A small machine builder supplies contract assemblers who make a stacked plastic closure from four caps of one shape in different colours. Today people stack and press them by hand, which is slow and lets bad stacks through. The builder needs an automated, program-controlled assembly cell, fed from four separate bulk supplies, that one operator can look after. Its shop has ordinary saws, machine tools, sheet-metal and welding equipment.

The caps are polypropylene and weigh 0.75 g. Each has a rim 16 mm across and 4 mm high, and a cone that narrows from 11 to 8 mm at a total height of 14 mm. The open underside is 11.2 mm across. A cap adds 7 mm to the stack when laid on and 4 mm when pressed home. Caps arrive loose, lying at all angles.

The cell stands in a dry indoor hall and runs two shifts. Bad stacks must never mix with good ones.

| Target or limit | Value |
|---|---|
| Output | at least 1,000 finished pieces an hour |
| Force to press a cap home | up to 130 N |
| Time between fillings of any supply | at least 4 h at that output |
| Filling edge above the floor | at most 1,600 mm |
| Floor area, all doors shut | at most 4 x 6 m |
| Mass | at most 4,000 kg |
| Electrical supply | 400 V three-phase, 12 kW |
| Compressed air | 6 bar |
| Safety | no finger reaches moving assembly parts; doors stay locked until motion has stopped (EN ISO 13857, EN ISO 14119, EN 60204-1) |
| Cells built a year | 12 |
| Build cost | about €150,000 a cell |

**Design reasoning**

**3.6 seconds for four caps**

A thousand pieces an hour leaves 3.6 s for each. In that time four caps are placed, the stack is pressed and the piece is taken away. One robot would have five carrying moves to make, 0.72 s each, with nothing left for pressing. I therefore spread the work over a dial with twelve nests, where every station works at once. In order, a nest meets two loading stations, a third, a press, the fourth loading station, and an unloader that also presses the last cap home.

**Two arms on one axis**

A single arm at each loading station would need two tool strokes and two swings per cap. With 1.1 s for a stroke down and up, 0.7 s remains for each swing. A pair of arms lets one pick while the other places, so a swing can take 1.2 s, with about a third of the acceleration. The price is four more motors.

The arms lie one above the other, but their tools fill the space between, so they cannot pass. Both keep turning the same way, which would wind up any hose. Each spindle therefore carries a rotary union: three seals between two sleeve bushes make one chamber for vacuum and one for air. One motor hangs below and one stands above, which makes all eight spindle units alike. The column's face is 225 mm from the axis and the arm tip reaches 212 mm, which leaves 13 mm.

The longest swing is 270°, peaking near 16 rad/s². Arm and tool have about 0.006 kg m², so the swing takes about 0.1 N m, besides the seals' friction, of the motor's rated 3.2 N m. The 1 kW motor is far larger than this cycle needs. It is the type that also drives the dial, so one spare covers nine axes.

A 6 mm suction cup holds about 1.2 N at 0.6 bar; a cap weighs 0.007 N. An air cylinder with 30 mm stroke lowers the cup; the deepest placement takes 26.5 mm. A cone tip has 1.6 mm of room each side in the next cap, so the parts centre themselves.

**Keeping 130 N off the dial**

The dial is 12 mm aluminium, cut out to six spokes about 55 mm wide. One spoke alone would bend 130 × 259³ / (3 × 69,000 × 7,920) = 1.4 mm under a cap's pressing force. Under the press and unloading stations a steel anvil therefore stands on the table, its bolt head set 0.2 mm below the dial.

Press and unloader lift each have a ball-screw slide of the same design, with 100 mm stroke and 10 mm lead. Pressing with 130 N takes 0.23 N m at 90 % efficiency; each slide's 400 W motor is rated 1.3 N m and the coupling 4.5 N m. The pick tube bears on a ring from 6.5 to 8 mm on the cap: 130 N / 17 mm² = 7.6 MPa.

The lift rides on a 300 mm transfer to a good chute at 150 mm and a reject chute at 300 mm. Returning from the far one in 0.8 s peaks at 589 mm/s. At 50 rev/s a 10 mm lead gives only 500 mm/s, so this screw has 20 mm. A 28 x 90 mm steel beam backs the slide. Pressing 229 mm from its centre twists it by 29,800 × 289 / (80,000 × 529,500) = 0.2 mrad, which is 0.05 mm at the tool.

The lift's cable and hose cross the stroke in an energy chain of 75 mm radius, 7.5 times the cable's diameter. Half the 310 mm travel, the bend and two spare links ask for 471 mm; twelve links give 480 mm.

**Turning loose caps into four single files**

Hand-filled magazines lose at once: 4,000 caps nested at 7 mm make a stack 28 m long. Vibratory bowls sort from bulk. In each, a narrow ledge, a selector and a wiper drop wrongly lying caps into a return pan. The lane is 15 mm high, so a cap on its side cannot enter.

Three feeders stand on the floor, apart from the table, and a bar docks each to it. A fourth floor stand with the same track would stretch the cell to about the full 4 m, and its top would run into the feeders' control box on the frame's left side, so that feeder goes on the table's left end. This lifts it by 135 mm, and its caps slide down a 40° covered groove. At a friction of 0.3 each pushes with sin 40° − 0.3 cos 40° = 0.41 of its weight.

The other tracks swing on leaf springs. Bowl and track together move at most 1.3 mm into a 2.5 mm gap, and every hand-over steps down 0.5 mm. Hoppers stand beside the bowls, with vibrating trays reaching over the rims; this keeps the filling edges low.

**Table, guard and stands**

The table is 2,060 x 1,570 x 30 mm steel on a welded frame of 100 mm tube. With its cut-outs, each extra millimetre adds about 24 kg, so an 80 mm bed would add about 1,200 kg and break the mass limit. Both faces are ground. Each of the seven engines sits on a round and a diamond pin with four M12 screws.

The guard is 45 mm aluminium profile with 6 mm polycarbonate panes. Stands and bowls are stainless steel.

**What twelve cells a year allow**

The cost aim rules out casting patterns for the engine bases: they are laser-cut plate and sawn tube, welded, then drilled and reamed so that welding distortion does not move the seats. Arms, housings and slides are milled or turned aluminium; nests are turned acetal. Bowl shells are spun. The 48 motor hoods are sintered from PA12 powder, which needs no mould while their shape may still change. Motors, gearhead, screws, rails, bowl drives and controls are bought.

**Power, cables and air**

Each of the twelve servo axes has its own drive in the cabinet. The motor cables run under the table and up through its cut-outs. The upper arms' hoses rise in a central mast. Arms and vertical slides move at different moments, which spreads the electrical load.

**Building and reaching it**

Frame and table come first, then cabinet, mast and engines, guard, and feeders; the roof follows them. The escapements go in before the linear engines. Each floor feeder is tuned on its stand before docking. The front door opens only 80°, short of the right feeder.

**Check against the brief**

- Output: to be tested. In the planned cycle a good piece takes 2.9 s and a reject 3.1 s, so at least 1,160 cycles an hour, if the bowls keep up.
- Pressing: met on force, with 500 N rated at both slides. Seating is to be tested on real caps.
- Filling interval: the smaller hoppers hold about 16 litres, some 5,300 caps at 3 ml each, or 5.3 h. To be tested.
- Filling edge: met. Three hoppers are at 1,385 to 1,450 mm. The table feeder's has the same 371 mm posts as the left one: its plate's top, sole and deck, posts and funnel add up to 870 + 24 + 371 + 315 = 1,580 mm. Posts of 456 mm would put the edge at 1,665 mm, 65 mm too high.
- Floor area: met, 3.4 x 5.1 m.
- Mass: not shown. The estimate is 3,000 to 3,500 kg of the 4,000 kg allowed; the parts' masses have yet to be summed, and the cell is to be weighed.
- Electrical supply: 400 V met, if the buyer confirms a neutral for the feeders' 230 V; 12 kW to be tested. Nameplates add up to 13.6 kW, though the arms use little of theirs. The running load must be added up before release; 400 W arm motors would bring the nameplates to 8.8 kW.
- Air: met; cylinders and vacuum ejectors run from 6 bar.
- Bad stacks: a wrong force or vacuum sends the piece to its own chute and bin. To be tested.
- Safety: all five guard doors have spring-locked switches released at standstill, and the panes leave about 5 mm round the tracks. Reach distances, including the slits of 10 mm under the guard and 15 mm under its full-height doors, and the stop circuit are to be tested. The chutes miss EN ISO 13857: from the open bin bay a hand is 770 mm from the pick tube, through a 66 mm opening that asks for 850 mm. The bay needs a locked door, or the chutes a baffle.
- Volume: the chosen processes suit twelve a year. Spinning, sintering and grinding the table exceed the shop's ordinary equipment, so they must be bought in.
- One operator, two shifts: not shown. The work of filling and clearing jams, and the life of seals, bushes, cylinders, leaf springs and anvils, need working out.
- Cost: not costed; a priced parts list has to show the €150,000. Repeated spindle units, welded bases and bought modules serve it.

Weak spots remain. The bowl tooling, spring drives and gravity groove are only calculated and will need tuning. The table feeder shakes the table through its rubber feet; the movement at the pick points is still to be calculated. The anvils are unhardened. The thrust bearings' ratings and the dial coupling's size must be confirmed with the order. Smaller arm motors, once the seals' friction is measured, and moulded hoods, once the shape is settled, are savings still open. The model still has the 1 kW arm motors and the sintered hoods.

design.py (build123d, millimetres) builds the pieces and their assembly, and ends with product, the parts list, where each made piece names the folder of its shop programs. Its other words: bodies: what moves as one, the first standing still; joins: how the copies of a body hold; joints: a tree, each at 0 in the pose drawn; stops: copies that meet at the end of a range; loops: pins that close a linkage; couples: gears, screws, belts and cables; springs: their two ends; cables: drawn only; order: each copy with the way it comes from, and how far; show: about six seconds of the product at work; yearly: how many are made in a year; spec: the ratings, loads, sizes and flows of such a product; drives: what moves each axis; tools: tool points with their payload. Part 1 of 7:

FILE: design.py
"""CNC assembly cell: seven servo engines on one ground table, in a guard, fed by four vibratory bowls.

The origin is on the floor under the main guard's front left corner.
"""

import functools
import math
from collections import defaultdict

from build123d import *


# Levels above the floor
TABLE_TOP = 850
LANE_LEVEL = 1200  # the floor of every lane at its pick point
ROOF_TOP = 2050

# The parts that are assembled: hollow caps, each a cone on a rim, which fit over one another
PART_D, PART_H, PART_RIM = 16, 14, 4
PART_CONE = (11, 8)  # its diameters at the rim and at the top
PART_LOOSE, PART_HOME = 7, PART_RIM  # what each part adds to the stack, laid on and pressed home
LANE_W, LANE_H = 18, 15  # a part on its side stands 16.5 high
HAND_OVER = 0.5  # the step down from bowl to track, and from track to escapement
TRACK_LEVEL, RING_LEVEL = LANE_LEVEL + HAND_OVER, LANE_LEVEL + 2 * HAND_OVER

# Base
TUBE, TUBE_WALL, TUBE_R = 100, 6, 10
THIN_TUBE = (2, 4)  # wall and corner radius
PLATE_T, FOOT_PLATE_T = 15, 20  # the table's pads, and the plates that take the M20 feet
FOOT_H = 110  # floor to the underside of a leg plate
LEG_X, LEG_Y = (-280, 730, 1670), (70, 1500)
CROSS_X = 930  # the upper middle cross tube
TABLE_T, TABLE_LEFT = 30, -340
LEG_FOOT = FOOT_H + FOOT_PLATE_T
LEG_TOP = TABLE_TOP - TABLE_T - PLATE_T
RAIL_Z = (LEG_FOOT + 60, LEG_TOP - 60)
BASE_FRONT, BASE_BACK = LEG_Y[0] - TUBE / 2, LEG_Y[1] + TUBE / 2
BASE_LEFT, BASE_RIGHT = LEG_X[0] - TUBE / 2, LEG_X[2] + TUBE / 2
BASE_MID = sum(LEG_Y) / 2
SKIN_W, SKIN_H, SKIN_T = 450, 600, 1.5
SKIN_Z, SKIN_GAP = 465, 30  # the second front skin stops short of the leg
SKIN_X = (-2, 452)  # left bay
BACK_SKIN_X = (975, 1427)  # the back left bay stays open for the bins
SKIN_HOLES = [(x, z) for x in (-160, 160) for z in (RAIL_Z[0] - SKIN_Z, RAIL_Z[1] - SKIN_Z)]

# Guard: 45 mm profile with an M8 core, and slots for 6 mm panes
GUARD_W, GUARD_D = 1720, 1570
ANNEX_W, ANNEX_D = 300, 650
PROFILE = 45
HALF = PROFILE / 2
SLOT_W, SLOT_DEPTH = 6.4, 11.5
CORE_SEAT_D, CORE_SEAT = 14, 12  # a joining screw's head passes the slot's lips and bears on the core
PANE_T, PANE_PLAY = 6, 1  # room to grow with the heat at each side, and twice that at the top
ROOF_T = 2
SHOE_T, SHOE_REACH = 10, 45
GUARD_FOOT = TABLE_TOP + SHOE_T
TOP_RAIL_Z = ROOF_TOP - ROOF_T - HALF
POST_L = TOP_RAIL_Z - HALF - GUARD_FOOT
MID_RAIL_Z = 1520
FRONT_X = (-ANNEX_W + HALF, 177.5, 882.5, GUARD_W - HALF)  # the posts' centres
BACK_X = (HALF, 577.5, 1132.5, GUARD_W - HALF)
ANNEX_Y, BACK_Y = ANNEX_D - HALF, GUARD_D - HALF
BEAM_X = (470, 1250)  # roof beams
DOOR_GAP = 5
DOOR_H = POST_L - 2 * DOOR_GAP
FLAP_H, FLAP_Z = TOP_RAIL_Z - MID_RAIL_Z - PROFILE - 2 * DOOR_GAP, (MID_RAIL_Z + TOP_RAIL_Z) / 2  # the upper right flap, which swings out on the front door's post
HINGE_SPAN, FLAP_HINGE_SPAN = 880, 350
ROD_Z, ROD_H, ROD_T, ROD_R, ROD_INSET, CABINET_ROD_L = 1800, 20, 12, 4, 30, 146  # the dark rod across the front, a length in each bay
HINGE_HOLE, HINGE_OFF = 25, 8
HANDLE_Z, HANDLE_SPAN = -270, 160  # from the door's middle
BUTTON_BOX_Z, BUTTON_BOX_SPAN = 1620, 200
VALVE_Z, RED_SWITCH_AT, SWITCH_SPAN = 1125, (1612, 1460), 50
ACTUATOR_ALONG = {"Front door": 70, "Annex door": 70, "Back door": 125, "Flap": 275}  # from the free end of a door's top rail
DISPLAY_L, DISPLAY_H, DISPLAY_SPAN = 620, 108, 650
FRONT_DISPLAY_X, BACK_DISPLAY_X, LEFT_DISPLAY_Y, RIGHT_DISPLAY_X = 742, 875, 1087.5, 2100
HORN_Y, HORN_SPAN = 785, 150
ROOF_SCREW_Y = (180, 1390)
LIGHT_SPAN = 800

# Cabinet, feeder control box and operator panel: width, depth, height
CABINET, BOX, PANEL = (1550, 430, 1894), (1210, 230, 624), (650, 190, 384)
CASE_T, LID_T, CASE_LIP, DOOR_DEPTH = 2, 3, 45, 20
STRUT_W, STRUT, MOUNT_T = 15, 30, 5
BOX_FOOT, PANEL_FOOT = 118, 1253
PANEL_X, PANEL_Y = -695, 1820
ARM_TUBE, ARM_Z, ARM_ROOT_X = 70, 755, -140
FAN, FAN_CUT = 230, 200
BOX_FAN = (395, -140)  # on the right door, from the box's middle
CABINET_FANS = ((-1, 1630), (1, 330))  # side, height
CASE_HINGE_SPAN = {CABINET: 1480, BOX: 460}
CABINET_BOLTS = [(side * (LEG_Y[1] - BASE_MID), z) for side in (-1, 1) for z in (300, 650)]
BOX_BOLTS = [(side * 520, z) for side in (-1, 1) for z in (RAIL_Z[0], 715)]
STACK_LIGHT_AT = (1770, 1450)
ISOLATOR_Z = 1100

# Engines
DIAL_AT = (715, 805)
NEST_R, NESTS = 300, 12
DIAL_D, DIAL_T, DIAL_TOP = 650, 12, 1160
NEST_D, NEST_H, NEST_DEPTH = 36, 45.5, PART_H + 2 * PART_HOME
NEST_FLOOR = DIAL_TOP + NEST_H - NEST_DEPTH
ANVIL_D, ANVIL_H, ANVIL_GAP = 40, 270, 0.2
ARM_R, ARM_T = 200, 16
ARM_LOW, ARM_HIGH = 1240, 1316  # the arms' undersides
PICK_LIFT, TOOL_STROKE = 10, 30  # an arm carries its part so far above the lane; its cylinder's stroke
TOOL_TIP = LANE_LEVEL + PART_H + PICK_LIFT
CUP_H = 12
BUSH_FLANGE = 2
HOUSING_L, BEARING_L = 170, 100
PORT_X, PORT_Z = 23.5, (-24, -38)  # the rotary union's spot faces: vacuum, air
MOTOR_PLATE_T = 25
SEAT_T = 25  # the engines' steel bases
PIN_D, SMALL_PIN_D = 10, 5  # dowels in the engines and in the escapements
LOCATING_D = 12  # the heads of the pins in the table
COLUMN_W, COLUMN_D, COLUMN_OFF = 160, 80, 265
SHELF_T = 15
SHELF_TOP = ARM_LOW - BUSH_FLANGE - HOUSING_L - MOTOR_PLATE_T
CAP_TOP = ARM_HIGH + ARM_T + BUSH_FLANGE + HOUSING_L
COLUMN_L = CAP_TOP - SHELF_T - TABLE_TOP - SEAT_T
SHELF_HOLES = [(x, y) for x in (145, 190) for y in (-35, 35)]
SHELF_DOWELS = [(165, -49), (165, 49)]
ARM_SEAT_BOLTS = [(x, y) for x in (-30, 200) for y in (-105, 105)]
ARM_SEAT_DOWELS = [(65, -105), (65, 105)]
SLIDE_SEAT_BOLTS = [(x, y) for x in (-62, 62) for y in (-98, 98)]
SLIDE_SEAT_DOWELS = [(0, -104), (0, 104)]
DIAL_SEAT_BOLTS = [(x, y) for x in (-112, 112) for y in (-112, 112)]
DIAL_SEAT_DOWELS = [(0, -114), (0, 114)]
SERVO_80, SERVO_60 = (80, 70, 90, 19, 35), (60, 50, 70, 14, 30)  # flange, pilot, bolt circle, shaft, its length
PEDESTAL, PEDESTAL_L = 160, 135
DIAL_HOUSING_H, RING_W = 101, 15
GEARHEAD_L = 110
# station on the dial, way to the column, way to the pick point
ARM_ENGINES = ((240, 240, 180), (330, 290, 240), (150, 100, 220), (30, 0, 90))
ARM_HANDS = (-1, -1, 1, 1)  # each pair turns the way that takes the part forward off its track
PRESS_STATION, UNLOAD_STATION = 90, 210
SHORT_STROKE, LONG_STROKE, OVERTRAVEL = 100, 300, 5
SLIDE_W, SLIDE_T, SCREW_X, CARRIAGE_X, TOOL_X = 80, 15, 55, 80, 105
END_BLOCK_T, BUFFER_H, CARRIAGE_L = 36, 18, 64
CARRIAGE_LOW = END_BLOCK_T + BUFFER_H + OVERTRAVEL + CARRIAGE_L // 2
SLIDE_FOOT = 1370  # the lower end of an upright slide
MOUNT_Z, MOUNT_HALF = 62, 17  # the square of four M6 by which slides, carriages and columns join
BEAM_T, BEAM_H, BEAM_LEAD = 28, 90, 40  # the steel bar behind the transfer slide; from its column's middle to the square of four M6
TOOL_UP = 1290
CHUTE_DROPS, CHUTE, CHUTE_Z = (150, 300), 70, (520, 1150)

# The transfer's energy chain: x along the stroke and y toward the pick tube, from the middle of the lift's back
CHAIN_R, CHAIN_PITCH, CHAIN_W, CHAIN_H, CHAIN_INSIDE = 75, 40, 36, 23, (25, 18)
LOWER_LINKS, BEND_LINKS, UPPER_LINKS = 5, 6, 1
SERVO_CABLE_D, HOSE_D = 10, 4
CHAIN_LANES = {SERVO_CABLE_D: -5, HOSE_D: 7}  # from the chain's middle
CHAIN_SHEET, CHAIN_Y, MOVING_END_X = 3, -40, 95
CHAIN_END_L, CHAIN_END_T, CHAIN_CLAMP_L, CHAIN_END_SCREWS = 68, 4, 8, (32, 48)  # lengths from an end's pivot
BEAM_TOP, BEAM_Y = SLIDE_FOOT + MOUNT_Z + BEAM_H / 2, -CARRIAGE_X - SLIDE_T - BEAM_T / 2
CHAIN_TRAY_X, CHAIN_TRAY_LIP, CHAIN_TRAY_PLAY, CHAIN_TRAY_SCREWS = (-150, 140), 20, 4, (-130, 100)
BRACKET_X, BRACKET_TOP, BRACKET_ARM_Z, BRACKET_ARM_W = (-60, 76), 1790, (1660, 1696), 30  # its arm: the edges at the root, and the width at the end
BRACKET_SCREWS = [(x, 1680) for x in (-25, 25)]  # x, level
CLIP_W, CLIP_T, CLIP_EYE = 12, 1.5, 18  # a P-clip: its band, and from the lead to the screw
CABLE_CLIP_X, CABLE_CLIP_Z, HOSE_CLIP_Y = -30, 1775, 85  # where the leads lie
COLUMN_BOW_H, COLUMN_BOW_X = 115, -280  # the leads' bow from the column: its corner over the beam, and where it comes level
HOSE_LOOP = 120  # how far the lift's loop stands out from the pick tube

# The central mast, which brings the hoses up to the engines' heads
MAST, MAST_AT, MAST_TOP, MAST_FOOT_T = (200, 120), (850, 370), 1940, 20
MAST_BOLTS, MAST_WAY, MAST_WAY_D = [(x, y) for x in (-80, 15) for y in (-82, 82)], (-45, 0), 60
BUNDLE = [(-35, 1640 + 24 * k) for k in range(8)]  # y and level of each hose, where it leaves the mast's left side
RECEIVER_D, RECEIVER_T, RECEIVER_AT, RECEIVER_SPAN = 280, 120, (40, 1475), 320
CHECK_BAR, CHECK_BAR_Z, CHECK_BAR_SCREWS, CUP_SENSOR_X = (-250, 100, 40, 10), 1125, (-60, 60), -192  # the bar's ends, height and thickness

# Feeders: x across the stand, y toward the cell
TRACK_L, TRACK_W, TRACK_T, COVER_T = 720, 80, 12, 1.5
ESCAPEMENT_L, SHORT_ESCAPEMENT_L, ESCAPEMENT_W, ESCAPEMENT_T = 170, 50, 40, 25
OUTLET_GAP, TRACK_GAP = 2.5, 1.5  # bowl and track together swing 1.3 into the first, the track 0.5 into the second
DOCK_W, DOCK_T, DOCK_SCREWS = 40, 6, [(0, -255), (0, -220)]  # the bar that ties a stand to the table; its screws, from the pick point
DRIVE_L, DRIVE_W, DRIVE_H, DRIVE_SPAN = 220, 60, 100, 130  # a straight drive: between its springs, across, high, and between the screws on its rail
TRAY_MOUNT_T = 10
TRAY_Z = DRIVE_H + TRAY_MOUNT_T
THROW, TWIST = 0.5, 0.1  # how far a straight drive and a bowl swing each way
STAND_T, STAND_LEG, STAND_WALL, STAND_CORNER, SKIRT_T = 12, 50, 5, 7, 2
# width, length, top level; the skirt's width, its start and end along the stand, its lower edge
SMALL_STAND = (630, 1250, 735, 500, 70, 1150, 280)
LARGE_STAND = (1130, 1650, 610, 950, 75, 1575, 300)
SHELL_T, FLIGHT_W, FLIGHT_T, FENCE_H = 2.5, 30, 3, 30
SMALL_BOWL_R, SMALL_BOWL_H, SMALL_LANE, SMALL_OUTLET, SMALL_PITCH = 240, 145, 280, 110, 59
LARGE_BOWL_R, LARGE_BOWL_H, LARGE_LANE, LARGE_OUTLET, LARGE_PITCH = 310, 220, 455, 70, 75.5
LARGE_RIM = 1295
SMALL_BOWL_AT, LARGE_BOWL_AT = (-45, 900), (-15, 1100)
SMALL_DRIVE_H = RING_LEVEL - FLIGHT_T - SMALL_BOWL_H - SMALL_STAND[2]
LARGE_DRIVE_H = LARGE_RIM - LARGE_BOWL_H - LARGE_STAND[2]
SMALL_DRIVE_W, LARGE_DRIVE_W = 420, 620
HEADINGS = (30, 13, 60, 197)  # the tracks' ways, clockwise from +y
FEEDER_PLATE = (-560, -10, 700, 1730, 20)  # x, x, y, y, thickness
FEEDER_PLATE_BOLTS = [(-280, 1290), (-50, 1400), (-50, 920), (-260, 728)]
CHUTE_SLOPE, CHUTE_CURVE, CHUTE_RUN, CHUTE_BROW = 40, 80, 235, 40  # the table feeder's gravity track
CHUTE_DROP = TABLE_TOP + FEEDER_PLATE[4] - SMALL_STAND[2]
CHUTE_BAND, CHUTE_WALL = 68, 6  # the upright depth of its bar, and the wall behind its groove
HOPPER_L, FUNNEL_W, BIN_W, HOPPER_T = 500, 560, 510, 2
TRAYS, TRAY_H = {"Short": (144, 706, 2), "Long": (250, 956, 3)}, 45  # width, length, sheet: under a funnel, under a bunker
THROAT_W, BIN_THROAT_W = (width - 20 for width, _, _ in TRAYS.values())
HOPPER_PLATE_T = 12
HOPPER_POSTS = [(x, y) for x in (-125, 125) for y in (170, 420)]
HOPPER_POST_L = {"Short": 371, "Long": 561}
HOPPER_AT = {"left": (-5, 30), "right": (50, -100), "back": (0, -110), "table": (-310, 1860)}
SENSOR_POST_L = {"Short": 620, "Long": 770}
SENSOR_ARM_L = {"Short": 300, "Long": 510}
# Each level sensor's post, its arm and the arm's way: it looks at the bowl's open floor, clear of the boss and of the hopper's tray
SENSORS = {"left": ("Short", "Short", 41), "right": ("Long", "Long", 153), "back": ("Short", "Long", 62), "table": ("Short", "Short", 243)}
IONISER_D, IONISER_AT = 25, 365
SENSOR_POST_AT = {"small": (-255, 600), "large": (490, 740), "table": (-90, 1270)}
DUCT, DUCT_AT = 30, {"small": (215, 370, 1060), "large": (-385, 330, 1250)}  # x, from y, to y

# Threads: pitch and clearance hole
PITCH = {3: 0.5, 4: 0.7, 5: 0.8, 6: 1, 8: 1.25, 10: 1.5, 12: 1.75, 16: 2, 20: 2.5}
CLEAR = {3: 3.4, 4: 4.5, 5: 5.5, 6: 6.6, 8: 9, 10: 11, 12: 13.5, 16: 17.5}
SUNK = 2.24  # ISO 10642 head, in diameters

STEEL, STAINLESS, SHEET_STEEL = "mild steel S235", "stainless steel 304", "steel DC01"
ALU, ALU_PROFILE, ALU_SHEET, ACETAL = "aluminium 6061-T6", "aluminium 6063-T6", "aluminium 5052-H32", "acetal (POM)"
FRAME_GREY, CASE_WHITE, BOX_GREY, BRUSHED = "#6c6e68 paint", "#e2e3d8 paint", "#8b908e paint", "stainless steel"
ANODISED, BLACK, ROD_GREY = "aluminium", "black plastic", "#4a3f44 paint"

X, Y, Z = Vector(1, 0, 0), Vector(0, 1, 0), Vector(0, 0, 1)
ON_BASE = (Align.CENTER, Align.CENTER, Align.MIN)
PIECES = {}


def made(name, material, finish, **more):
    """Lists a piece that the shop makes."""
    PIECES[name] = {"folder": name.lower().replace(" ", "_"), "material": material, "finish": finish, **more}
    return functools.cache


def bought(name, sold_as, finish, grams, material="steel", **more):
    """Lists a unit that is bought."""
    PIECES[name] = {"bought": sold_as, "finish": finish, "material": material, "grams": grams, **more}
    return functools.cache


def thread(d, start, end, male=False, pitch=None):
    return {"male": male, "d": d, "pitch": pitch or PITCH[d], "from": list(start), "to": list(end)}


def polar(r, angle, centre=(0, 0)):
    return centre[0] + r * math.cos(math.radians(angle)), centre[1] + r * math.sin(math.radians(angle))


def circle_of(d, count, first=0):
    return [polar(d / 2, first + 360 * k / count) for k in range(count)]


def level(points, z):
    return [(x, y, z) for x, y in points]


def on(point, way=Z):
    return Plane(tuple(point), z_dir=way).location


# ---------------------------------------------------------------- features


def block(x0, x1, y0, y1, z0, z1, mode=Mode.ADD):
    with Locations((min(x0, x1), min(y0, y1), min(z0, z1))):
        Box(abs(x1 - x0), abs(y1 - y0), abs(z1 - z0), align=Align.MIN, mode=mode)


def boss(points, way, d, length, mode=Mode.ADD):
    with Locations(*[on(p, way) for p in points]):
        Cylinder(d / 2, length, align=ON_BASE, mode=mode)


def holes(points, way, d, depth):
    """Holes that enter a face which looks along way."""
    boss(points, -way, d, depth, Mode.SUBTRACT)


def blind_threads(points, way, d, depth):
    holes(points, way, d, depth)
    holes(points, way, round(d - PITCH[d], 1), depth + 2 * PITCH[d])


def countersinks(points, way, d, depth):
    holes(points, way, CLEAR[d], depth)
    with Locations(*[on(p, -way) for p in points]):
        Cone(SUNK * d / 2, CLEAR[d] / 2, (SUNK * d - CLEAR[d]) / 2, align=ON_BASE, mode=Mode.SUBTRACT)


def lead_in(point, way, d, size=0.5):
    with Locations(on(point, -way)):
        Cone(d / 2 + size, d / 2, size, align=ON_BASE, mode=Mode.SUBTRACT)


def outline(points, plane=Plane.XY, radius=0):
    with BuildSketch(plane) as sketch:
        Polygon(*points, align=None)
        if radius:
            fillet(sketch.vertices(), radius)
    return sketch.sketch


def plate(x0, x1, y0, y1, t, radius=3):
    extrude(outline([(x0, y0), (x1, y0), (x1, y1), (x0, y1)], radius=radius), t, dir=Z)


def turned(profile):
    revolve(outline(profile, Plane.XZ), Axis.Z)


def tube(w, h, wall, radius, length, start=0):
    with BuildSketch(Plane.XY.offset(start)) as section:
        RectangleRounded(w, h, radius)
        RectangleRounded(w - 2 * wall, h - 2 * wall, radius - wall, mode=Mode.SUBTRACT)
    extrude(section.sketch, length)


def folded(plane, path, t, radius=None):
    """The section of a sheet whose middle runs along path; the inside radius is one thickness unless given."""
    points = [Vector(*p) for p in path]
    ways = [(b - a).normalized() for a, b in zip(points, points[1:])]
    pairs = list(zip([ways[0], *ways], [*ways, ways[-1]]))
    mitres = [Z.cross(a + b) / (1 + a.dot(b)) * (t / 2) for a, b in pairs]
    with BuildSketch(plane) as section:
        Polygon(*[p + m for p, m in zip(points, mitres)], *[p - m for p, m in zip(points, mitres)][::-1], align=None)
        for p, m, (a, b) in list(zip(points, mitres, pairs))[1:-1]:
            inward = m * math.copysign(1, a.cross(b).Z)
            fillet(section.vertices().sort_by_distance(p + inward)[0], radius or t)
            fillet(section.vertices().sort_by_distance(p - inward)[0], (radius or t) + t)
    return section.sketch


def across(y):
    """The x-z plane at y."""
    return Plane.XZ.offset(-y)


def barbs(half_w, half_h, behind):
    """The spring catches of a unit that clips into a cut-out from -y."""
    for side in (-1, 1):
        catch = [(side * (half_w - 1), behind), (side * (half_w + 0.6), behind), (side * (half_w - 1), behind + 6)]
        extrude(outline(catch, Plane.XY.offset(-half_h)), 2 * half_h, dir=Z)


# ---------------------------------------------------------------- where the engines and feeders stand

ARM_AXES = [polar(NEST_R + ARM_R, station, DIAL_AT) for station, _, _ in ARM_ENGINES]
ARM_FRAMES = [Pos(*axis, 0) * Rot(0, 0, column) for axis, (_, column, _) in zip(ARM_AXES, ARM_ENGINES)]
PICK_FRAMES = [Pos(*polar(ARM_R, pick, axis), 0) * Rot(0, 0, -heading) for axis, (_, _, pick), heading in zip(ARM_AXES, ARM_ENGINES, HEADINGS)]
DIAL_FRAME = Pos(*DIAL_AT, 0)
TOOL_OFF, STACK_OFF = TOOL_X + SLIDE_T, CARRIAGE_X + SLIDE_T
PRESS_FRAME = Pos(*polar(NEST_R, PRESS_STATION, DIAL_AT), 0) * Rot(0, 0, -90) * Pos(-TOOL_OFF - COLUMN_D / 2, 0, 0)
UNLOAD_AT = polar(NEST_R, UNLOAD_STATION, DIAL_AT)
PLACER_FRAME = Pos(*UNLOAD_AT, 0) * Rot(0, 0, 90) * Pos(-TOOL_OFF - STACK_OFF - BEAM_T - COLUMN_D / 2, LONG_STROKE + CARRIAGE_LOW - MOUNT_Z + BEAM_LEAD, 0)
CHUTE_AT = [(UNLOAD_AT[0] - drop, UNLOAD_AT[1]) for drop in CHUTE_DROPS]
CHUTE_HOLES = [(0, -55), (0, 55)]
SEATS = [
    *[(frame, ARM_SEAT_BOLTS, ARM_SEAT_DOWELS) for frame in ARM_FRAMES],
    (DIAL_FRAME, DIAL_SEAT_BOLTS, DIAL_SEAT_DOWELS),
    (PRESS_FRAME, SLIDE_SEAT_BOLTS, SLIDE_SEAT_DOWELS),
    (PLACER_FRAME, SLIDE_SEAT_BOLTS, SLIDE_SEAT_DOWELS),
]
ESCAPEMENT_POST_Y = -35
POST_SCREW, POST_DOWELS = [(0, ESCAPEMENT_POST_Y)], [(x, ESCAPEMENT_POST_Y) for x in (-14, 14)]
FEED_RUN = ESCAPEMENT_L + TRACK_L
SMALL_TRACK_AT = (SMALL_BOWL_AT[0] + SMALL_LANE, SMALL_BOWL_AT[1] + SMALL_OUTLET)
LARGE_TRACK_AT = (LARGE_BOWL_AT[0] - LARGE_LANE, LARGE_BOWL_AT[1] + LARGE_OUTLET)
LEFT_FRAME, BACK_FRAME = (PICK_FRAMES[k] * Pos(-SMALL_TRACK_AT[0], -SMALL_TRACK_AT[1] - FEED_RUN, 0) for k in (0, 3))
RIGHT_FRAME = PICK_FRAMES[1] * Pos(-LARGE_TRACK_AT[0], -LARGE_TRACK_AT[1] - FEED_RUN, 0)
CHUTE_FRAME = PICK_FRAMES[2] * Pos(0, -SHORT_ESCAPEMENT_L - CHUTE_RUN, 0)
TABLE_BOWL_FRAME = CHUTE_FRAME * Pos(-SMALL_LANE, -SMALL_OUTLET, 0)
TABLE_HOPPER_FRAME = Pos(*HOPPER_AT["table"], 0) * Rot(0, 0, 180)


def seen_from(frame, points):
    """Points of a frame's plan, in the plan of what holds it."""
    return [tuple((frame * Pos(x, y, 0)).position)[:2] for x, y in points]


# the posts: piece, place, turn (the bottom rail leaves along its +x), the way that its shoe points
POSTS = [
    ("Corner post", (FRONT_X[0], HALF), 0, -45),
    ("Guard post", (FRONT_X[1], HALF), 180, 0),
    ("Flap post", (FRONT_X[2], HALF), 0, 0),
    ("Flap post", (FRONT_X[3], HALF), 180, 0),
    ("Guard post", (FRONT_X[0], ANNEX_Y), 0, -135),
    ("Guard post", (HALF, ANNEX_Y), 90, 180),
    ("Corner post", (BACK_X[0], BACK_Y), -90, -135),
    ("Hinge post", (BACK_X[1], BACK_Y), 0, 180),
    ("Guard post", (BACK_X[2], BACK_Y), 0, 180),
    ("Guard post", (BACK_X[3], BACK_Y), 180, 180),
]
POST_SHOES = [Pos(*at, 0) * Rot(0, 0, way) for _, at, _, way in POSTS]
ANVIL_AT = [polar(NEST_R, station, DIAL_AT) for station in (PRESS_STATION, UNLOAD_STATION)]
PAD_AT = [(x, y) for x in LEG_X for y in LEG_Y] + [(CROSS_X, BASE_MID)]


# ---------------------------------------------------------------- base


@made("Base leg", STEEL, FRAME_GREY)
def make_base_leg():
    with BuildPart() as leg:
        tube(TUBE, TUBE, TUBE_WALL, TUBE_R, LEG_TOP - LEG_FOOT)
    return leg.part


@made("Cabinet leg", STEEL, FRAME_GREY)
def make_cabinet_leg():
    with BuildPart() as leg:
        tube(TUBE, TUBE, TUBE_WALL, TUBE_R, LEG_TOP - LEG_FOOT)
        holes([(TUBE / 2, 0, z - LEG_FOOT) for z in {z for _, z in CABINET_BOLTS}], X, 6, TUBE_WALL)
    return leg.part


def base_tube(length, threads=(), d=5):
    """A tube along z with a vent in its -x face, and threads (y, z) in its +x face."""
    with BuildPart() as rail:
        tube(TUBE, TUBE, TUBE_WALL, TUBE_R, length, -length / 2)
        holes([(-TUBE / 2, 0, length / 4)], -X, 7, TUBE_WALL)
        if threads:
            holes([(TUBE / 2, y, z) for y, z in threads], X, d, TUBE_WALL)
    return rail.part


def skin_threads(bay, skins):
    return [(0, x + dx - (LEG_X[bay] + LEG_X[bay + 1]) / 2) for x in skins for dx in {dx for dx, _ in SKIN_HOLES}]


@made("Left bay tube", STEEL, FRAME_GREY)
def make_left_bay_tube():
    return base_tube(LEG_X[1] - LEG_X[0] - TUBE, skin_threads(0, SKIN_X))


@made("Right bay tube", STEEL, FRAME_GREY)
def make_right_bay_tube():
    return base_tube(LEG_X[2] - LEG_X[1] - TUBE)


@made("Back right tube", STEEL, FRAME_GREY)
def make_back_right_tube():
    return base_tube(LEG_X[2] - LEG_X[1] - TUBE, skin_threads(1, BACK_SKIN_X))


ARM_PLATE_HOLES = [(x, z) for x in (-58, 58) for z in (-40, -10, 20)]
ARM_WAY_D = 25


@made("Back left tube", STEEL, FRAME_GREY)
def make_back_left_tube():
    middle = (LEG_X[0] + LEG_X[1]) / 2
    with BuildPart() as rail:
        add(base_tube(LEG_X[1] - LEG_X[0] - TUBE))
        holes([(TUBE / 2, ARM_Z + z - RAIL_Z[1], ARM_ROOT_X + x - middle) for x, z in ARM_PLATE_HOLES], X, 6, TUBE_WALL)
        holes([(TUBE / 2, ARM_Z - RAIL_Z[1], ARM_ROOT_X - middle)], X, ARM_WAY_D, TUBE)
    return rail.part


@bought("Cable sleeve", "ribbed cable bush 25 x 100", BLACK, 14, "PA6")
def make_cable_sleeve():
    with BuildPart() as sleeve:
        r = ARM_WAY_D / 2 + 0.02
        turned([(11, 3), (16, 3), (16, 0), (r, 0), (r, 1 - TUBE), (r - 0.6, -TUBE), (11, -TUBE)])
    return sleeve.part


@made("Cross tube", STEEL, FRAME_GREY)
def make_cross_tube():
    return base_tube(LEG_Y[1] - LEG_Y[0] - TUBE)


@made("Box tube", STEEL, FRAME_GREY)
def make_box_tube():
    """The cross tubes on the left carry the feeder control box, each by one of its two rows of threads."""
    return base_tube(LEG_Y[1] - LEG_Y[0] - TUBE, [(z - RAIL_Z[z > RAIL_Z[0]], y) for y, z in BOX_BOLTS], 6)


@made("Leg plate", STEEL, FRAME_GREY)
def make_leg_plate():
    with BuildPart() as foot:
        plate(-TUBE / 2, TUBE / 2, -TUBE / 2, TUBE / 2, FOOT_PLATE_T, TUBE_R)
        holes([(0, 0, FOOT_PLATE_T)], Z, 20, FOOT_PLATE_T)
    return foot.part


@made("Table pad", STEEL, FRAME_GREY)
def make_table_pad():
    with BuildPart() as pad:
        plate(-TUBE / 2, TUBE / 2, -TUBE / 2, TUBE / 2, PLATE_T, TUBE_R)
        holes([(0, 0, PLATE_T)], Z, 12, PLATE_T)
    return pad.part


@made("Middle pad", STEEL, FRAME_GREY)
def make_middle_pad():
    with BuildPart() as pad:
        plate(-30, 30, -50, 50, PLATE_T, 5)
        holes([(0, 0, PLATE_T)], Z, 12, PLATE_T)
    return pad.part


@bought("Levelling foot", "levelling foot M20 x 150, base 80, with lock nut", BRUSHED, 750, threads=[thread(20, (0, 0, FOOT_H), (0, 0, 165), True)])
def make_levelling_foot():
    with BuildPart() as foot:
        turned([(0, 0), (40, 0), (40, 7), (16, 22), (10, 24), (10, 164), (9, 165), (0, 165)])
        for z in (28, FOOT_H - 16):
            with BuildSketch(Plane.XY.offset(z)):
                RegularPolygon(15, 6, major_radius=False)
            extrude(amount=16)
    return foot.part


@made("Table", STEEL, "#9a9c98 paint")
def make_table():
    """Ground flat, with one cut-out and one seat for each engine."""
    with BuildPart() as table:
        plate(TABLE_LEFT, GUARD_W, 0, GUARD_D, TABLE_T, 10)
        with BuildSketch() as cut_outs:
            with Locations(*[frame * Pos(105, 0, 0) for frame in ARM_FRAMES]):
                SlotOverall(360, 130)
            with Locations(DIAL_FRAME):
                Circle(85)
            with Locations(PRESS_FRAME, PLACER_FRAME):
                RectangleRounded(70, 120, 20)
            with Locations(MAST_AT), Locations(MAST_WAY):
                Circle(MAST_WAY_D / 2)
            with Locations(*CHUTE_AT):
                RectangleRounded(CHUTE + 8, CHUTE + 8, 8)
        extrude(cut_outs.sketch, TABLE_T, mode=Mode.SUBTRACT)
        countersinks(level(PAD_AT, TABLE_T), Z, 12, TABLE_T)
        holes(level([p for frame, bolts, _ in SEATS for p in seen_from(frame, bolts)] + FEEDER_PLATE_BOLTS + shifted(MAST_BOLTS, MAST_AT), TABLE_T), Z, 12, TABLE_T)
        holes(level([p for frame, _, dowels in SEATS for p in seen_from(frame, dowels)], TABLE_T), Z, PIN_D, TABLE_T)
        holes(level([p for frame in POST_SHOES for p in seen_from(frame, [(0, SHOE_REACH)])], TABLE_T), Z, 8, TABLE_T)
        holes(level([p for k in (0, 1, 3) for p in seen_from(PICK_FRAMES[k], DOCK_SCREWS)], TABLE_T), Z, 6, TABLE_T)
        for points, d in ((POST_SCREW, CLEAR[8]), (POST_DOWELS, SMALL_PIN_D)):
            holes(level([p for frame in PICK_FRAMES for p in seen_from(frame, points)], TABLE_T), Z, d, TABLE_T)
        holes(level([(x + dx, y + dy) for x, y in CHUTE_AT for dx, dy in CHUTE_HOLES], TABLE_T), Z, 8, TABLE_T)
        holes(level(ANVIL_AT, TABLE_T), Z, CLEAR[12], TABLE_T)
    return table.part


def skin(short=0):
    with BuildPart() as sheet:
        plate(-SKIN_W / 2, SKIN_W / 2 - short, -SKIN_H / 2, SKIN_H / 2, SKIN_T)
        holes(level(SKIN_HOLES, SKIN_T), Z, CLEAR[5], SKIN_T)
    return sheet.part


@made("Skin", STAINLESS, BRUSHED)
def make_skin():
    return skin()


@made("Narrow skin", STAINLESS, BRUSHED)
def make_narrow_skin():
    return skin(SKIN_GAP)


SHELF_SHEET, CHUTE_FLANGE_T = 4, 5
BIN_L, BIN_Y = 600, UNLOAD_AT[1] + 150


@made("Bin shelf", STEEL, FRAME_GREY)
def make_bin_shelf():
    with BuildPart() as shelf:
        span = (LEG_X[1] - LEG_X[0]) / 2
        plate(-span, span, -BIN_L / 2 - 25, LEG_Y[1] - 60 - BIN_Y, SHELF_SHEET)
    return shelf.part


@made("Chute", STAINLESS, BRUSHED)
def make_chute():
    with BuildPart() as chute:
        tube(CHUTE, CHUTE, *THIN_TUBE, CHUTE_Z[1] - CHUTE_Z[0])
    return chute.part


@made("Chute flange", STAINLESS, BRUSHED)
def make_chute_flange():
    with BuildPart() as flange:
        plate(-48, 48, -70, 70, CHUTE_FLANGE_T, 8)
        with BuildSketch():
            RectangleRounded(CHUTE + 0.2, CHUTE + 0.2, 4.1)
        extrude(amount=CHUTE_FLANGE_T, mode=Mode.SUBTRACT)
        holes(level(CHUTE_HOLES, CHUTE_FLANGE_T), Z, CLEAR[8], CHUTE_FLANGE_T)
    return flange.part


@bought("Bin", "shelf bin 600 x 140 x 220", "#2748b8 plastic", 950, "PP")
def make_bin():
    with BuildPart() as tub:
        plate(-70, 70, -BIN_L / 2, BIN_L / 2, 220, 10)
        offset(amount=-2.5, openings=tub.faces().sort_by(Axis.Z)[-1])
    return tub.part


# ---------------------------------------------------------------- guard

PROFILE_SIDE = [(HALF, -21), (HALF, -SLOT_W / 2), (18.5, -SLOT_W / 2), (18.5, -9), (16, -9), (HALF - SLOT_DEPTH, -4)]
PROFILE_OUTLINE = [
    (x * c - y * s, x * s + y * c)
    for c, s in ((1, 0), (0, 1), (-1, 0), (0, -1))
    for x, y in PROFILE_SIDE + [(x, -y) for x, y in PROFILE_SIDE[::-1]]
]
PROFILE_CORE = 6.8
PROFILE_VOIDS = [[(sx * x, sy * y) for x, y in ((12, 14), (14, 12), (19.5, 12), (19.5, 19.5), (12, 19.5))] for sx in (-1, 1) for sy in (-1, 1)]


def profile(length, sunk=(), x_threads=(), y_threads=(), ends=True):
    """A length of guard profile along z. sunk: (way, z) of its joining screws; the M6 threads go through the core."""
    with BuildPart() as bar:
        with BuildSketch():
            Polygon(*PROFILE_OUTLINE, align=None)
            for void in PROFILE_VOIDS:
                Polygon(*void, align=None, mode=Mode.SUBTRACT)
            Circle(PROFILE_CORE / 2, mode=Mode.SUBTRACT)
        extrude(amount=length)
        if ends:
            holes([(0, 0, 0)], -Z, 8, 30)
            holes([(0, 0, length)], Z, 8, 30)
        for way, z in sunk:
            holes([way * HALF + Z * z], way, CLEAR[8], PROFILE)
            holes([way * HALF + Z * z], way, CORE_SEAT_D, CORE_SEAT)
        for way, levels in ((X, x_threads), (Y, y_threads)):
            if levels:
                holes([way * HALF + Z * z for z in levels], way, 6, PROFILE)
    return bar.part


def pair(middle, span):
    return [middle - span / 2, middle + span / 2]


def bay(a, b):
    """The clear width between two posts."""
    return abs(b - a) - PROFILE


POST_HINGES = pair(POST_L / 2, HINGE_SPAN)
DOOR_BAYS = {"Front door": bay(*FRONT_X[1:3]), "Annex door": bay(HALF, ANNEX_Y), "Back door": bay(*BACK_X[:2]), "Flap": bay(*FRONT_X[2:])}


def door_opening(kind):
    """Across the hinge line, and along it."""
    return DOOR_BAYS[kind] - 2 * DOOR_GAP - 2 * PROFILE, (FLAP_H if kind == "Flap" else DOOR_H) - 2 * PROFILE


def lock_reach(kind):
    """From the middle of a door's hinge post to its lock."""
    return 2 * HINGE_HOLE + HALF + door_opening(kind)[0] - ACTUATOR_ALONG[kind]


FRONT_SWITCH_X = (FRONT_X[2] - lock_reach("Front door"), FRONT_X[2] + lock_reach("Flap"))
BACK_SWITCH_X = [x + lock_reach("Back door") for x in BACK_X[:2]]


@made("Guard post", ALU_PROFILE, ANODISED)
def make_guard_post():
    return profile(POST_L, [(-X, HALF)], y_threads=pair(BUTTON_BOX_Z - GUARD_FOOT, BUTTON_BOX_SPAN))


@made("Corner post", ALU_PROFILE, ANODISED)
def make_corner_post():
    return profile(POST_L, [(-X, HALF)], x_threads=POST_HINGES)


@made("Hinge post", ALU_PROFILE, ANODISED)
def make_hinge_post():
    return profile(POST_L, y_threads=POST_HINGES)


@made("Flap post", ALU_PROFILE, ANODISED)
def make_flap_post():
    fittings = pair(VALVE_Z - GUARD_FOOT, SWITCH_SPAN) + pair(FLAP_Z - GUARD_FOOT, FLAP_HINGE_SPAN)
    return profile(POST_L, [(-X, HALF), (-X, MID_RAIL_Z - GUARD_FOOT)], y_threads=POST_HINGES + fittings)


# Rails are laid with their y upward.
@made("Front left rail", ALU_PROFILE, ANODISED)
def make_front_left_rail():
    return profile(bay(*FRONT_X[:2]))


@made("Front right rail", ALU_PROFILE, ANODISED)
def make_front_right_rail():
    return profile(bay(*FRONT_X[2:]))


@made("Annex back rail", ALU_PROFILE, ANODISED)
def make_annex_back_rail():
    return profile(bay(FRONT_X[0], HALF))


@made("Left rail", ALU_PROFILE, ANODISED)
def make_left_rail():
    return profile(bay(ANNEX_Y, BACK_Y), y_threads=pair(LEFT_DISPLAY_Y - ANNEX_D, DISPLAY_SPAN))


@made("Back right rail", ALU_PROFILE, ANODISED)
def make_back_right_rail():
    return profile(bay(*BACK_X[2:]))


ANNEX_SCREW_Y = (ROOF_SCREW_Y[0], ANNEX_D - ROOF_SCREW_Y[0])
ANNEX_SWITCH_Y = HALF + lock_reach("Annex door")


@made("Annex top rail", ALU_PROFILE, ANODISED)
def make_annex_top_rail():
    return profile(bay(HALF, ANNEX_Y), x_threads=pair(ANNEX_SWITCH_Y - PROFILE, SWITCH_SPAN), y_threads=[y - PROFILE for y in ANNEX_SCREW_Y])


ANNEX_ROOF_X = -60


@made("Front top rail", ALU_PROFILE, ANODISED)
def make_front_top_rail():
    start = FRONT_X[0] + HALF
    sunk = [(Y, x - start) for x in FRONT_X[1:3]] + [(-X, x - start) for x in (HALF, *BEAM_X)]
    switches = [z for x in FRONT_SWITCH_X for z in pair(x - start, SWITCH_SPAN)]
    return profile(bay(FRONT_X[0], FRONT_X[3]), sunk, switches, [*pair(FRONT_DISPLAY_X - start, DISPLAY_SPAN), ANNEX_ROOF_X - start])


@made("Back top rail", ALU_PROFILE, ANODISED)
def make_back_top_rail():
    sunk = [(Y, x - PROFILE) for x in BACK_X[1:3]] + [(X, x - PROFILE) for x in BEAM_X]
    switches = [z for x in BACK_SWITCH_X for z in pair(x - PROFILE, SWITCH_SPAN)]
    return profile(bay(BACK_X[0], BACK_X[3]), sunk, switches, pair(BACK_DISPLAY_X - PROFILE, DISPLAY_SPAN))


@made("Roof beam", ALU_PROFILE, ANODISED)
def make_roof_beam():
    places = [*ROOF_SCREW_Y, *pair(HORN_Y, HORN_SPAN), *pair(GUARD_D / 2, LIGHT_SPAN)]
    return profile(bay(HALF, BACK_Y), y_threads=[y - PROFILE for y in places])


@made("Door stile", ALU_PROFILE, ANODISED)
def make_door_stile():
    fittings = pair(DOOR_H / 2, HINGE_SPAN) + pair(DOOR_H / 2 + HANDLE_Z, HANDLE_SPAN)
    return profile(DOOR_H, [(-X, HALF), (-X, DOOR_H - HALF)], y_threads=fittings, ends=False)


@made("Flap stile", ALU_PROFILE, ANODISED)
def make_flap_stile():
    return profile(FLAP_H, [(-X, HALF), (-X, FLAP_H - HALF)], y_threads=pair(FLAP_H / 2, FLAP_HINGE_SPAN), ends=False)


def door_rail(kind):
    """Top and bottom rails are alike; the top one carries the lock's actuator."""
    return profile(door_opening(kind)[0], x_threads=pair(ACTUATOR_ALONG[kind], SWITCH_SPAN))


@made("Front door rail", ALU_PROFILE, ANODISED)
def make_front_door_rail():
    return door_rail("Front door")


@made("Annex door rail", ALU_PROFILE, ANODISED)
def make_annex_door_rail():
    return door_rail("Annex door")


@made("Back door rail", ALU_PROFILE, ANODISED)
def make_back_door_rail():
    return door_rail("Back door")


@made("Flap rail", ALU_PROFILE, ANODISED)
def make_flap_rail():
    return door_rail("Flap")


ROD_L = {"Left": bay(*FRONT_X[:2]) - 4, "Door": door_opening("Front door")[0] - 4, "Flap": door_opening("Flap")[0] - 4, "Cabinet": CABINET_ROD_L}
PANE_HOLE = 6.5  # round an M5: the pane grows with the heat


def rod_screws(kind, middle=0):
    return pair(middle, ROD_L[kind] - 2 * ROD_INSET)


def rod(kind):
    """It lies on y = 0, and is screwed from behind; on the flap it is the grip."""
    with BuildPart() as bar:
        with BuildSketch(Plane.YZ), Locations((-ROD_T / 2, 0)):
            RectangleRounded(ROD_T, ROD_H, ROD_R)
        extrude(amount=ROD_L[kind] / 2, both=True)
        holes([(x, 0, 0) for x in rod_screws(kind)], Y, 5, ROD_T)
    return bar.part


@made("Left rod", ALU_PROFILE, ROD_GREY)
def make_left_rod():
    return rod("Left")


@made("Door rod", ALU_PROFILE, ROD_GREY)
def make_door_rod():
    return rod("Door")


@made("Flap rod", ALU_PROFILE, ROD_GREY)
def make_flap_rod():
    return rod("Flap")


@made("Cabinet rod", ALU_PROFILE, ROD_GREY)
def make_cabinet_rod():
    return rod("Cabinet")


def pane(width, height, window=None, lead=None, screws=(), corner=23):
    """A pane for a clear opening whose lower left corner is the origin. It stands on the floor of the lower slot; its cut corners clear the cubes."""
    with BuildPart() as sheet:
        x0, x1, y0, y1 = PANE_PLAY - SLOT_DEPTH, width + SLOT_DEPTH - PANE_PLAY, -SLOT_DEPTH, height + SLOT_DEPTH - 2 * PANE_PLAY
        extrude(outline([(x0, y0), (x1, y0), (x1, y1 - corner), (x1 - corner, y1), (x0 + corner, y1), (x0, y1 - corner)]), PANE_T, dir=Z)
        if window:
            extrude(outline([(x, z - GUARD_FOOT - PROFILE) for x, z in window], radius=5), PANE_T, dir=Z, mode=Mode.SUBTRACT)
        if lead:
            holes([(lead[0], lead[1] - GUARD_FOOT - PROFILE, PANE_T)], Z, 12, PANE_T)
        if screws:
            holes(level(screws, PANE_T), Z, PANE_HOLE, PANE_T)
    return sheet.part


def crossing(k, wall, axis):
    """Where track k passes a wall of the guard: axis 1 for a wall at that y, 0 for one at that x."""
    start, ahead = seen_from(PICK_FRAMES[k], [(0, 0), (0, 1)])
    return start[1 - axis] + (wall - start[axis]) * (ahead[1 - axis] - start[1 - axis]) / (ahead[axis] - start[axis])


WALL_H = POST_L - PROFILE
WINDOW_GAP = 5  # round a track, where it passes a pane: no finger goes through
BUTTON_LEAD_X, RED_SWITCH_SPAN = FRONT_X[1] - 60, 80

def track_window(k, wall, start):
    """The corners of the window for track k, in a pane whose opening begins at x = start."""
    skew = math.radians(HEADINGS[k] % 180)
    x0, x1 = pair(crossing(k, wall, 1) - start, round(TRACK_W / math.cos(skew) + PANE_T * math.tan(skew)) + 2 * WINDOW_GAP)
    z0, z1 = TRACK_LEVEL - TRACK_T - WINDOW_GAP, TRACK_LEVEL + LANE_H + COVER_T + WINDOW_GAP
    return [(x0, z0), (x1, z0), (x1, z1), (x0, z1)]


@made("Front left pane", "PC", "clear")
def make_front_left_pane():
    width, start = bay(*FRONT_X[:2]), FRONT_X[0] + HALF
    screws = [(x, ROD_Z - GUARD_FOOT - PROFILE) for x in rod_screws("Left", width / 2)]
    return pane(width, WALL_H, track_window(0, HALF, start), (BUTTON_LEAD_X - start, BUTTON_BOX_Z), screws)


@made("Front right pane", "PC", "clear")
def make_front_right_pane():
    start, (x, z) = FRONT_X[2] + HALF, RED_SWITCH_AT
    screws = [(along, z - GUARD_FOOT - PROFILE) for along in pair(x - start, RED_SWITCH_SPAN)]
    return pane(bay(*FRONT_X[2:]), MID_RAIL_Z - HALF - GUARD_FOOT - PROFILE, track_window(1, HALF, start), (x - start, z), screws)


@made("Annex back pane", "PC", "clear")
def make_annex_back_pane():
    return pane(bay(FRONT_X[0], HALF), WALL_H)


@made("Left pane", "PC", "clear")
def make_left_pane():
    """Its window slopes with the gravity track."""
    skew, middle = math.radians(90 - HEADINGS[2]), crossing(2, HALF, 0)
    run = math.dist((HALF, middle), seen_from(PICK_FRAMES[2], [(0, 0)])[0]) - SHORT_ESCAPEMENT_L
    play = WINDOW_GAP + PANE_T / 2 * math.sin(skew)
    edges = []
    for x in (LANE_W / 2 + CHUTE_WALL + play, -LANE_W / 2 - CASE_T - play):
        z = TRACK_LEVEL + LANE_H / 2 + (run + x * math.tan(skew)) * CHUTE_DROP / CHUTE_RUN
        edges.append([(round(middle - ANNEX_D - x / math.cos(skew)), round(end)) for end in pair(z, CHUTE_BAND + 2 * play + 2)])
    return pane(bay(ANNEX_Y, BACK_Y), WALL_H, edges[0][::-1] + edges[1])


@made("Back right pane", "PC", "clear")
def make_back_right_pane():
    return pane(bay(*BACK_X[2:]), WALL_H, track_window(3, BACK_Y, BACK_X[2] + HALF))


@made("Front door pane", "PC", "clear")
def make_front_door_pane():
    width, height = door_opening("Front door")
    return pane(width, height, screws=[(x, ROD_Z - GUARD_FOOT - DOOR_GAP - PROFILE) for x in rod_screws("Door", width / 2)])


@made("Annex door pane", "PC", "clear")
def make_annex_door_pane():
    return pane(*door_opening("Annex door"))


@made("Back door pane", "PC", "clear")
def make_back_door_pane():
    return pane(*door_opening("Back door"))


@made("Flap pane", "PC", "clear")
def make_flap_pane():
    width, height = door_opening("Flap")
    return pane(width, height, screws=[(x, ROD_Z - FLAP_Z + height / 2) for x in rod_screws("Flap", width / 2)])


@made("Shoe", ALU, ANODISED)
def make_shoe():
    with BuildPart() as shoe:
        with BuildSketch(), Locations((0, (SHOE_REACH - 5) / 2)):
            SlotCenterToCenter(SHOE_REACH - 5, PROFILE, rotation=90)
        extrude(amount=SHOE_T)
        countersinks([(0, 0, 0)], -Z, 8, SHOE_T)
        holes([(0, SHOE_REACH, SHOE_T)], Z, CLEAR[8], SHOE_T)
    return shoe.part


CORNER_WALL = 5


@bought("Corner cube", "three-way cube connector for 45 mm profile", ANODISED, 130, "aluminium")
def make_corner_cube():
    """Its screws go out along +x, +y and -z."""
    with BuildPart() as cube:
        Box(PROFILE, PROFILE, PROFILE)
        for way in (X, Y, -Z):
            holes([way * HALF], way, CLEAR[8], PROFILE)
            holes([way * -HALF], -way, 15, PROFILE - CORNER_WALL)
    return cube.part


ROOF_SCREWS = [(x, y) for x in (*BEAM_X, GUARD_W - HALF) for y in ROOF_SCREW_Y] + [(HALF, y) for y in ANNEX_SCREW_Y]
ANNEX_ROOF_SCREWS = [(FRONT_X[0], y) for y in ANNEX_SCREW_Y] + [(ANNEX_ROOF_X, HALF)]
DISPLAY_FRAMES = [Pos(FRONT_DISPLAY_X, HALF, 0), Pos(BACK_DISPLAY_X, BACK_Y, 0) * Rot(0, 0, 180), Pos(HALF, LEFT_DISPLAY_Y, 0) * Rot(0, 0, -90)]
DISPLAY_HOLES = [(x, 0) for x in pair(0, DISPLAY_SPAN)]
HORN_HOLES = [(0, y) for y in pair(0, HORN_SPAN)]
HORN_FRAME = Pos(BEAM_X[0], HORN_Y, 0)
DISPLAY_LEAD, HORN_LEAD, LEAD_HOLE = (DISPLAY_L / 2 - 40, 75), (85, 0), 14
ROOF_LEADS = [p for frame in DISPLAY_FRAMES for p in seen_from(frame, [DISPLAY_LEAD])] + seen_from(HORN_FRAME, [HORN_LEAD])


@made("Roof", ALU_SHEET, "#e4ecf2 paint")
def make_roof():
    with BuildPart() as roof:
        plate(2, GUARD_W, 0, GUARD_D, ROOF_T)
        fittings = [p for frame in DISPLAY_FRAMES for p in seen_from(frame, DISPLAY_HOLES)] + seen_from(HORN_FRAME, HORN_HOLES)
        holes(level(ROOF_SCREWS + fittings, ROOF_T), Z, CLEAR[6], ROOF_T)
        holes(level(ROOF_LEADS, ROOF_T), Z, LEAD_HOLE, ROOF_T)
    return roof.part


@made("Annex roof", ALU_SHEET, "#e0e8e2 paint")
def make_annex_roof():
    with BuildPart() as roof:
        plate(-ANNEX_W, -2, 0, ANNEX_D, ROOF_T)
        holes(level(ANNEX_ROOF_SCREWS, ROOF_T), Z, CLEAR[6], ROOF_T)
    return roof.part


def grommet(sheet):
    with BuildPart() as ring:
        r = LEAD_HOLE / 2
        turned([(3.1, 3), (r + 1, 3), (r + 3, 1), (r + 3, 0), (r, 0), (r, -sheet), (r + 0.7, -sheet), (r - 1, -sheet - 4), (3.1, -sheet - 4)])
    return ring.part


@bought("Roof grommet", "snap-in grommet for a 14 mm hole in 2 mm sheet, 6 mm cable", "black rubber", 2, "rubber")
def make_roof_grommet():
    return grommet(ROOF_T)


@bought("Cabinet grommet", "snap-in grommet for a 14 mm hole in 3 mm sheet, 6 mm cable", "black rubber", 2, "rubber")
def make_cabinet_grommet():
    return grommet(LID_T)


DOOR_SWING = {"Hinge": 90, "Front hinge": 80, "Case hinge": 120}  # the front door must stop short of the right track
HINGE, FRONT_HINGE, CASE_HINGE = (f"friction hinge 50 x 76 with {swing} degree stop, 4 N m" for swing in DOOR_SWING.values())
LEAF_T = 6


def hinge_leaf(swing):
    """The pin is the z axis; the leaves lie on y = HINGE_OFF."""
    with BuildPart() as leaf:
        block(8, 38, HINGE_OFF - LEAF_T, HINGE_OFF, -25, 25)
        for z in (-25, 10):
            block(0, 8, 0, 7, z, z + 15)
            boss([(0, 0, z)], Z, 14, 15)
        boss([(0, 0, -10)], Z, 6, 20)
        if swing > 90:
            block(8, 20, -14, HINGE_OFF - LEAF_T, 17, 31)
        else:
            block(0, 12, -16, HINGE_OFF - LEAF_T, 17, 31)
        with Locations(Rot(0, 0, swing - 90)):  # the lug that the open door meets
            block(-HINGE_OFF, 4, -16, HINGE_OFF - LEAF_T, 25.5, 31)
        holes([(HINGE_HOLE, HINGE_OFF - LEAF_T, 0)], -Y, CLEAR[6], LEAF_T)
    return leaf.part


@bought("Hinge leaf", HINGE, BLACK, 55, "zinc")
def make_hinge_leaf():
    return hinge_leaf(DOOR_SWING["Hinge"])


@bought("Front hinge leaf", FRONT_HINGE, BLACK, 55, "zinc")
def make_front_hinge_leaf():
    return hinge_leaf(DOOR_SWING["Front hinge"])


@bought("Case hinge leaf", CASE_HINGE, BLACK, 55, "zinc")
def make_case_hinge_leaf():
    return hinge_leaf(DOOR_SWING["Case hinge"])


@bought("Case hinge wing", CASE_HINGE, BLACK, 45, "zinc")
def make_case_hinge_wing():
    return make_hinge_wing()


@bought("Front hinge wing", FRONT_HINGE, BLACK, 45, "zinc")
def make_front_hinge_wing():
    return make_hinge_wing()


@bought("Hinge wing", HINGE, BLACK, 45, "zinc")
def make_hinge_wing():
    with BuildPart() as wing:
        block(-38, -8, HINGE_OFF - LEAF_T, HINGE_OFF, -25, 25)
        block(-8, 0, HINGE_OFF - LEAF_T, 7, -10, 10)
        boss([(0, 0, -10)], Z, 14, 20)
        holes([(0, 0, 10)], Z, 6.06, 20)
        holes([(-HINGE_HOLE, HINGE_OFF - LEAF_T, 0)], -Y, CLEAR[6], LEAF_T)
    return wing.part


@bought("Handle", "bow handle 160, polyamide", BLACK, 70, "PA6")
def make_handle():
    with BuildPart() as handle:
        bow = [(-3, -HANDLE_SPAN / 2 - 16), (-3, -HANDLE_SPAN / 2 + 16), (-34, -HANDLE_SPAN / 2 + 28), (-34, HANDLE_SPAN / 2 - 28), (-3, HANDLE_SPAN / 2 - 16), (-3, HANDLE_SPAN / 2 + 16)]
        extrude(folded(Plane.YZ.offset(-10), bow, 6, 3), 20, dir=X)
        holes([(0, -6, z) for z in pair(0, HANDLE_SPAN)], -Y, CLEAR[6], 6)
    return handle.part


SWITCH_T, ACTUATOR_Z = 32, -PROFILE - DOOR_GAP


def switch_case():
    """It lies on y = 0."""
    extrude(outline([(-40, -75), (40, -75), (40, 15), (-40, 15)], Plane.XZ, 5), SWITCH_T, dir=Y)
    holes([(x, SWITCH_T, 0) for x in pair(0, SWITCH_SPAN)], Y, CLEAR[6], SWITCH_T)
    holes([(x, SWITCH_T, 0) for x in pair(0, SWITCH_SPAN)], Y, 12, SWITCH_T - LEAF_T)
    boss([(40, 13, -12)], X, 14, 12)


@bought("Door switch", "coded safety switch with guard lock 1000 N and door stop, locked by spring, released by 24 V, two channels", "#b5202c paint", 420, "zinc")
def make_door_switch():
    """It reaches down past the rail to its door. Its bolt, which crosses the tongue's slot, is drawn released."""
    with BuildPart() as switch:
        switch_case()
        block(-40, 40, 0, LEAF_T, -75, -HALF, Mode.SUBTRACT)
        block(-17, 17, 0, SWITCH_T - 4, ACTUATOR_Z - 4, ACTUATOR_Z + 4, Mode.SUBTRACT)
    return switch.part


@bought("Door actuator", "coded tongue for the guard lock, on its plate", BRUSHED, 130, STAINLESS)
def make_door_actuator():
    with BuildPart() as actuator:
        block(-36, 36, 0, LEAF_T, -18, 18)
        extrude(outline([(-10, LEAF_T), (10, LEAF_T), (10, 22), (6, 26), (-6, 26), (-10, 22)], Plane.XY.offset(-2)), 4, dir=Z)
        holes([(0, 17, 2)], Z, 9, 4)
        countersinks([(x, LEAF_T, 0) for x in pair(0, SWITCH_SPAN)], Y, 6, LEAF_T)
    return actuator.part


RELEASE_SCREWS = [(x, 0, 0) for x in pair(0, RED_SWITCH_SPAN)]


@bought("Release button", "push-button station 24 V, door release and reset", "#b5202c plastic", 220, "PA6", threads=[thread(5, at, (at[0], -12, 0)) for at in RELEASE_SCREWS])
def make_release_button():
    """It lies on the pane, y = 0."""
    with BuildPart() as station:
        extrude(outline([(-60, -34), (60, -34), (60, 34), (-60, 34)], Plane.XZ, 5), SWITCH_T, dir=-Y)
        boss([(0, -SWITCH_T, 0)], -Y, 30, 6)
        holes(RELEASE_SCREWS, Y, 5, 12)
    return station.part


VALVE_X, VALVE_Y, KNOB_D = -112, 62, 90


@bought("Dump valve", "air dump valve G1/2, 24 V solenoid, with lockable red shut-off knob", "#b5202c plastic", 450, "aluminium")
def make_dump_valve():
    """Its bracket lies on the back of the post, y = 0; the knob faces the front door."""
    with BuildPart() as valve:
        block(-22, 15, 0, LEAF_T, -38, 38)
        block(-22, -16, 0, VALVE_Y, -38, 38)
        block(VALVE_X, -16, VALVE_Y - LEAF_T, VALVE_Y, -38, 38)
        block(*pair(VALVE_X, 60), *pair(VALVE_Y, 50), -38, 38)
        boss([(VALVE_X, VALVE_Y, 0)], -Y, 32, 40)
        boss([(VALVE_X, LEAF_T, 0)], Y, KNOB_D, 22)
        fillet([edge for edge in valve.edges().filter_by(GeomType.CIRCLE) if edge.radius > 40], 7)
        boss([(VALVE_X, VALVE_Y, -38)], -Z, 20, 14)
        holes([(0, LEAF_T, z) for z in pair(0, SWITCH_SPAN)], Y, CLEAR[6], LEAF_T)
    return valve.part


BUTTON_BOX_X = -82
BUTTON_Z = (30, -35, -100)
BUTTON_D = 22.3


@bought("Button box", "push-button box 110 x 300 for three 22 mm units", "#e8e4cc plastic", 600, "PC", threads=[thread(22, (BUTTON_BOX_X + 20, -40, z), (BUTTON_BOX_X + 20, -28, z), pitch=1) for z in BUTTON_Z])
def make_button_box():
    with BuildPart() as box:
        block(BUTTON_BOX_X - 55, BUTTON_BOX_X + 55, -40, 0, -150, 150)
        fillet(box.edges().filter_by(Axis.Y), 8)
        block(BUTTON_BOX_X + 50, 12, -LEAF_T, 0, -BUTTON_BOX_SPAN / 2 - 12, BUTTON_BOX_SPAN / 2 + 12)
        holes([(0, -LEAF_T, z) for z in pair(0, BUTTON_BOX_SPAN)], -Y, CLEAR[6], LEAF_T)
        holes([(BUTTON_BOX_X + 20, -40, z) for z in BUTTON_Z], -Y, 22, 34)
    return box.part


BUTTON_THREAD = [thread(22, (0, 0, 0), (0, 0, -14), True, 1)]
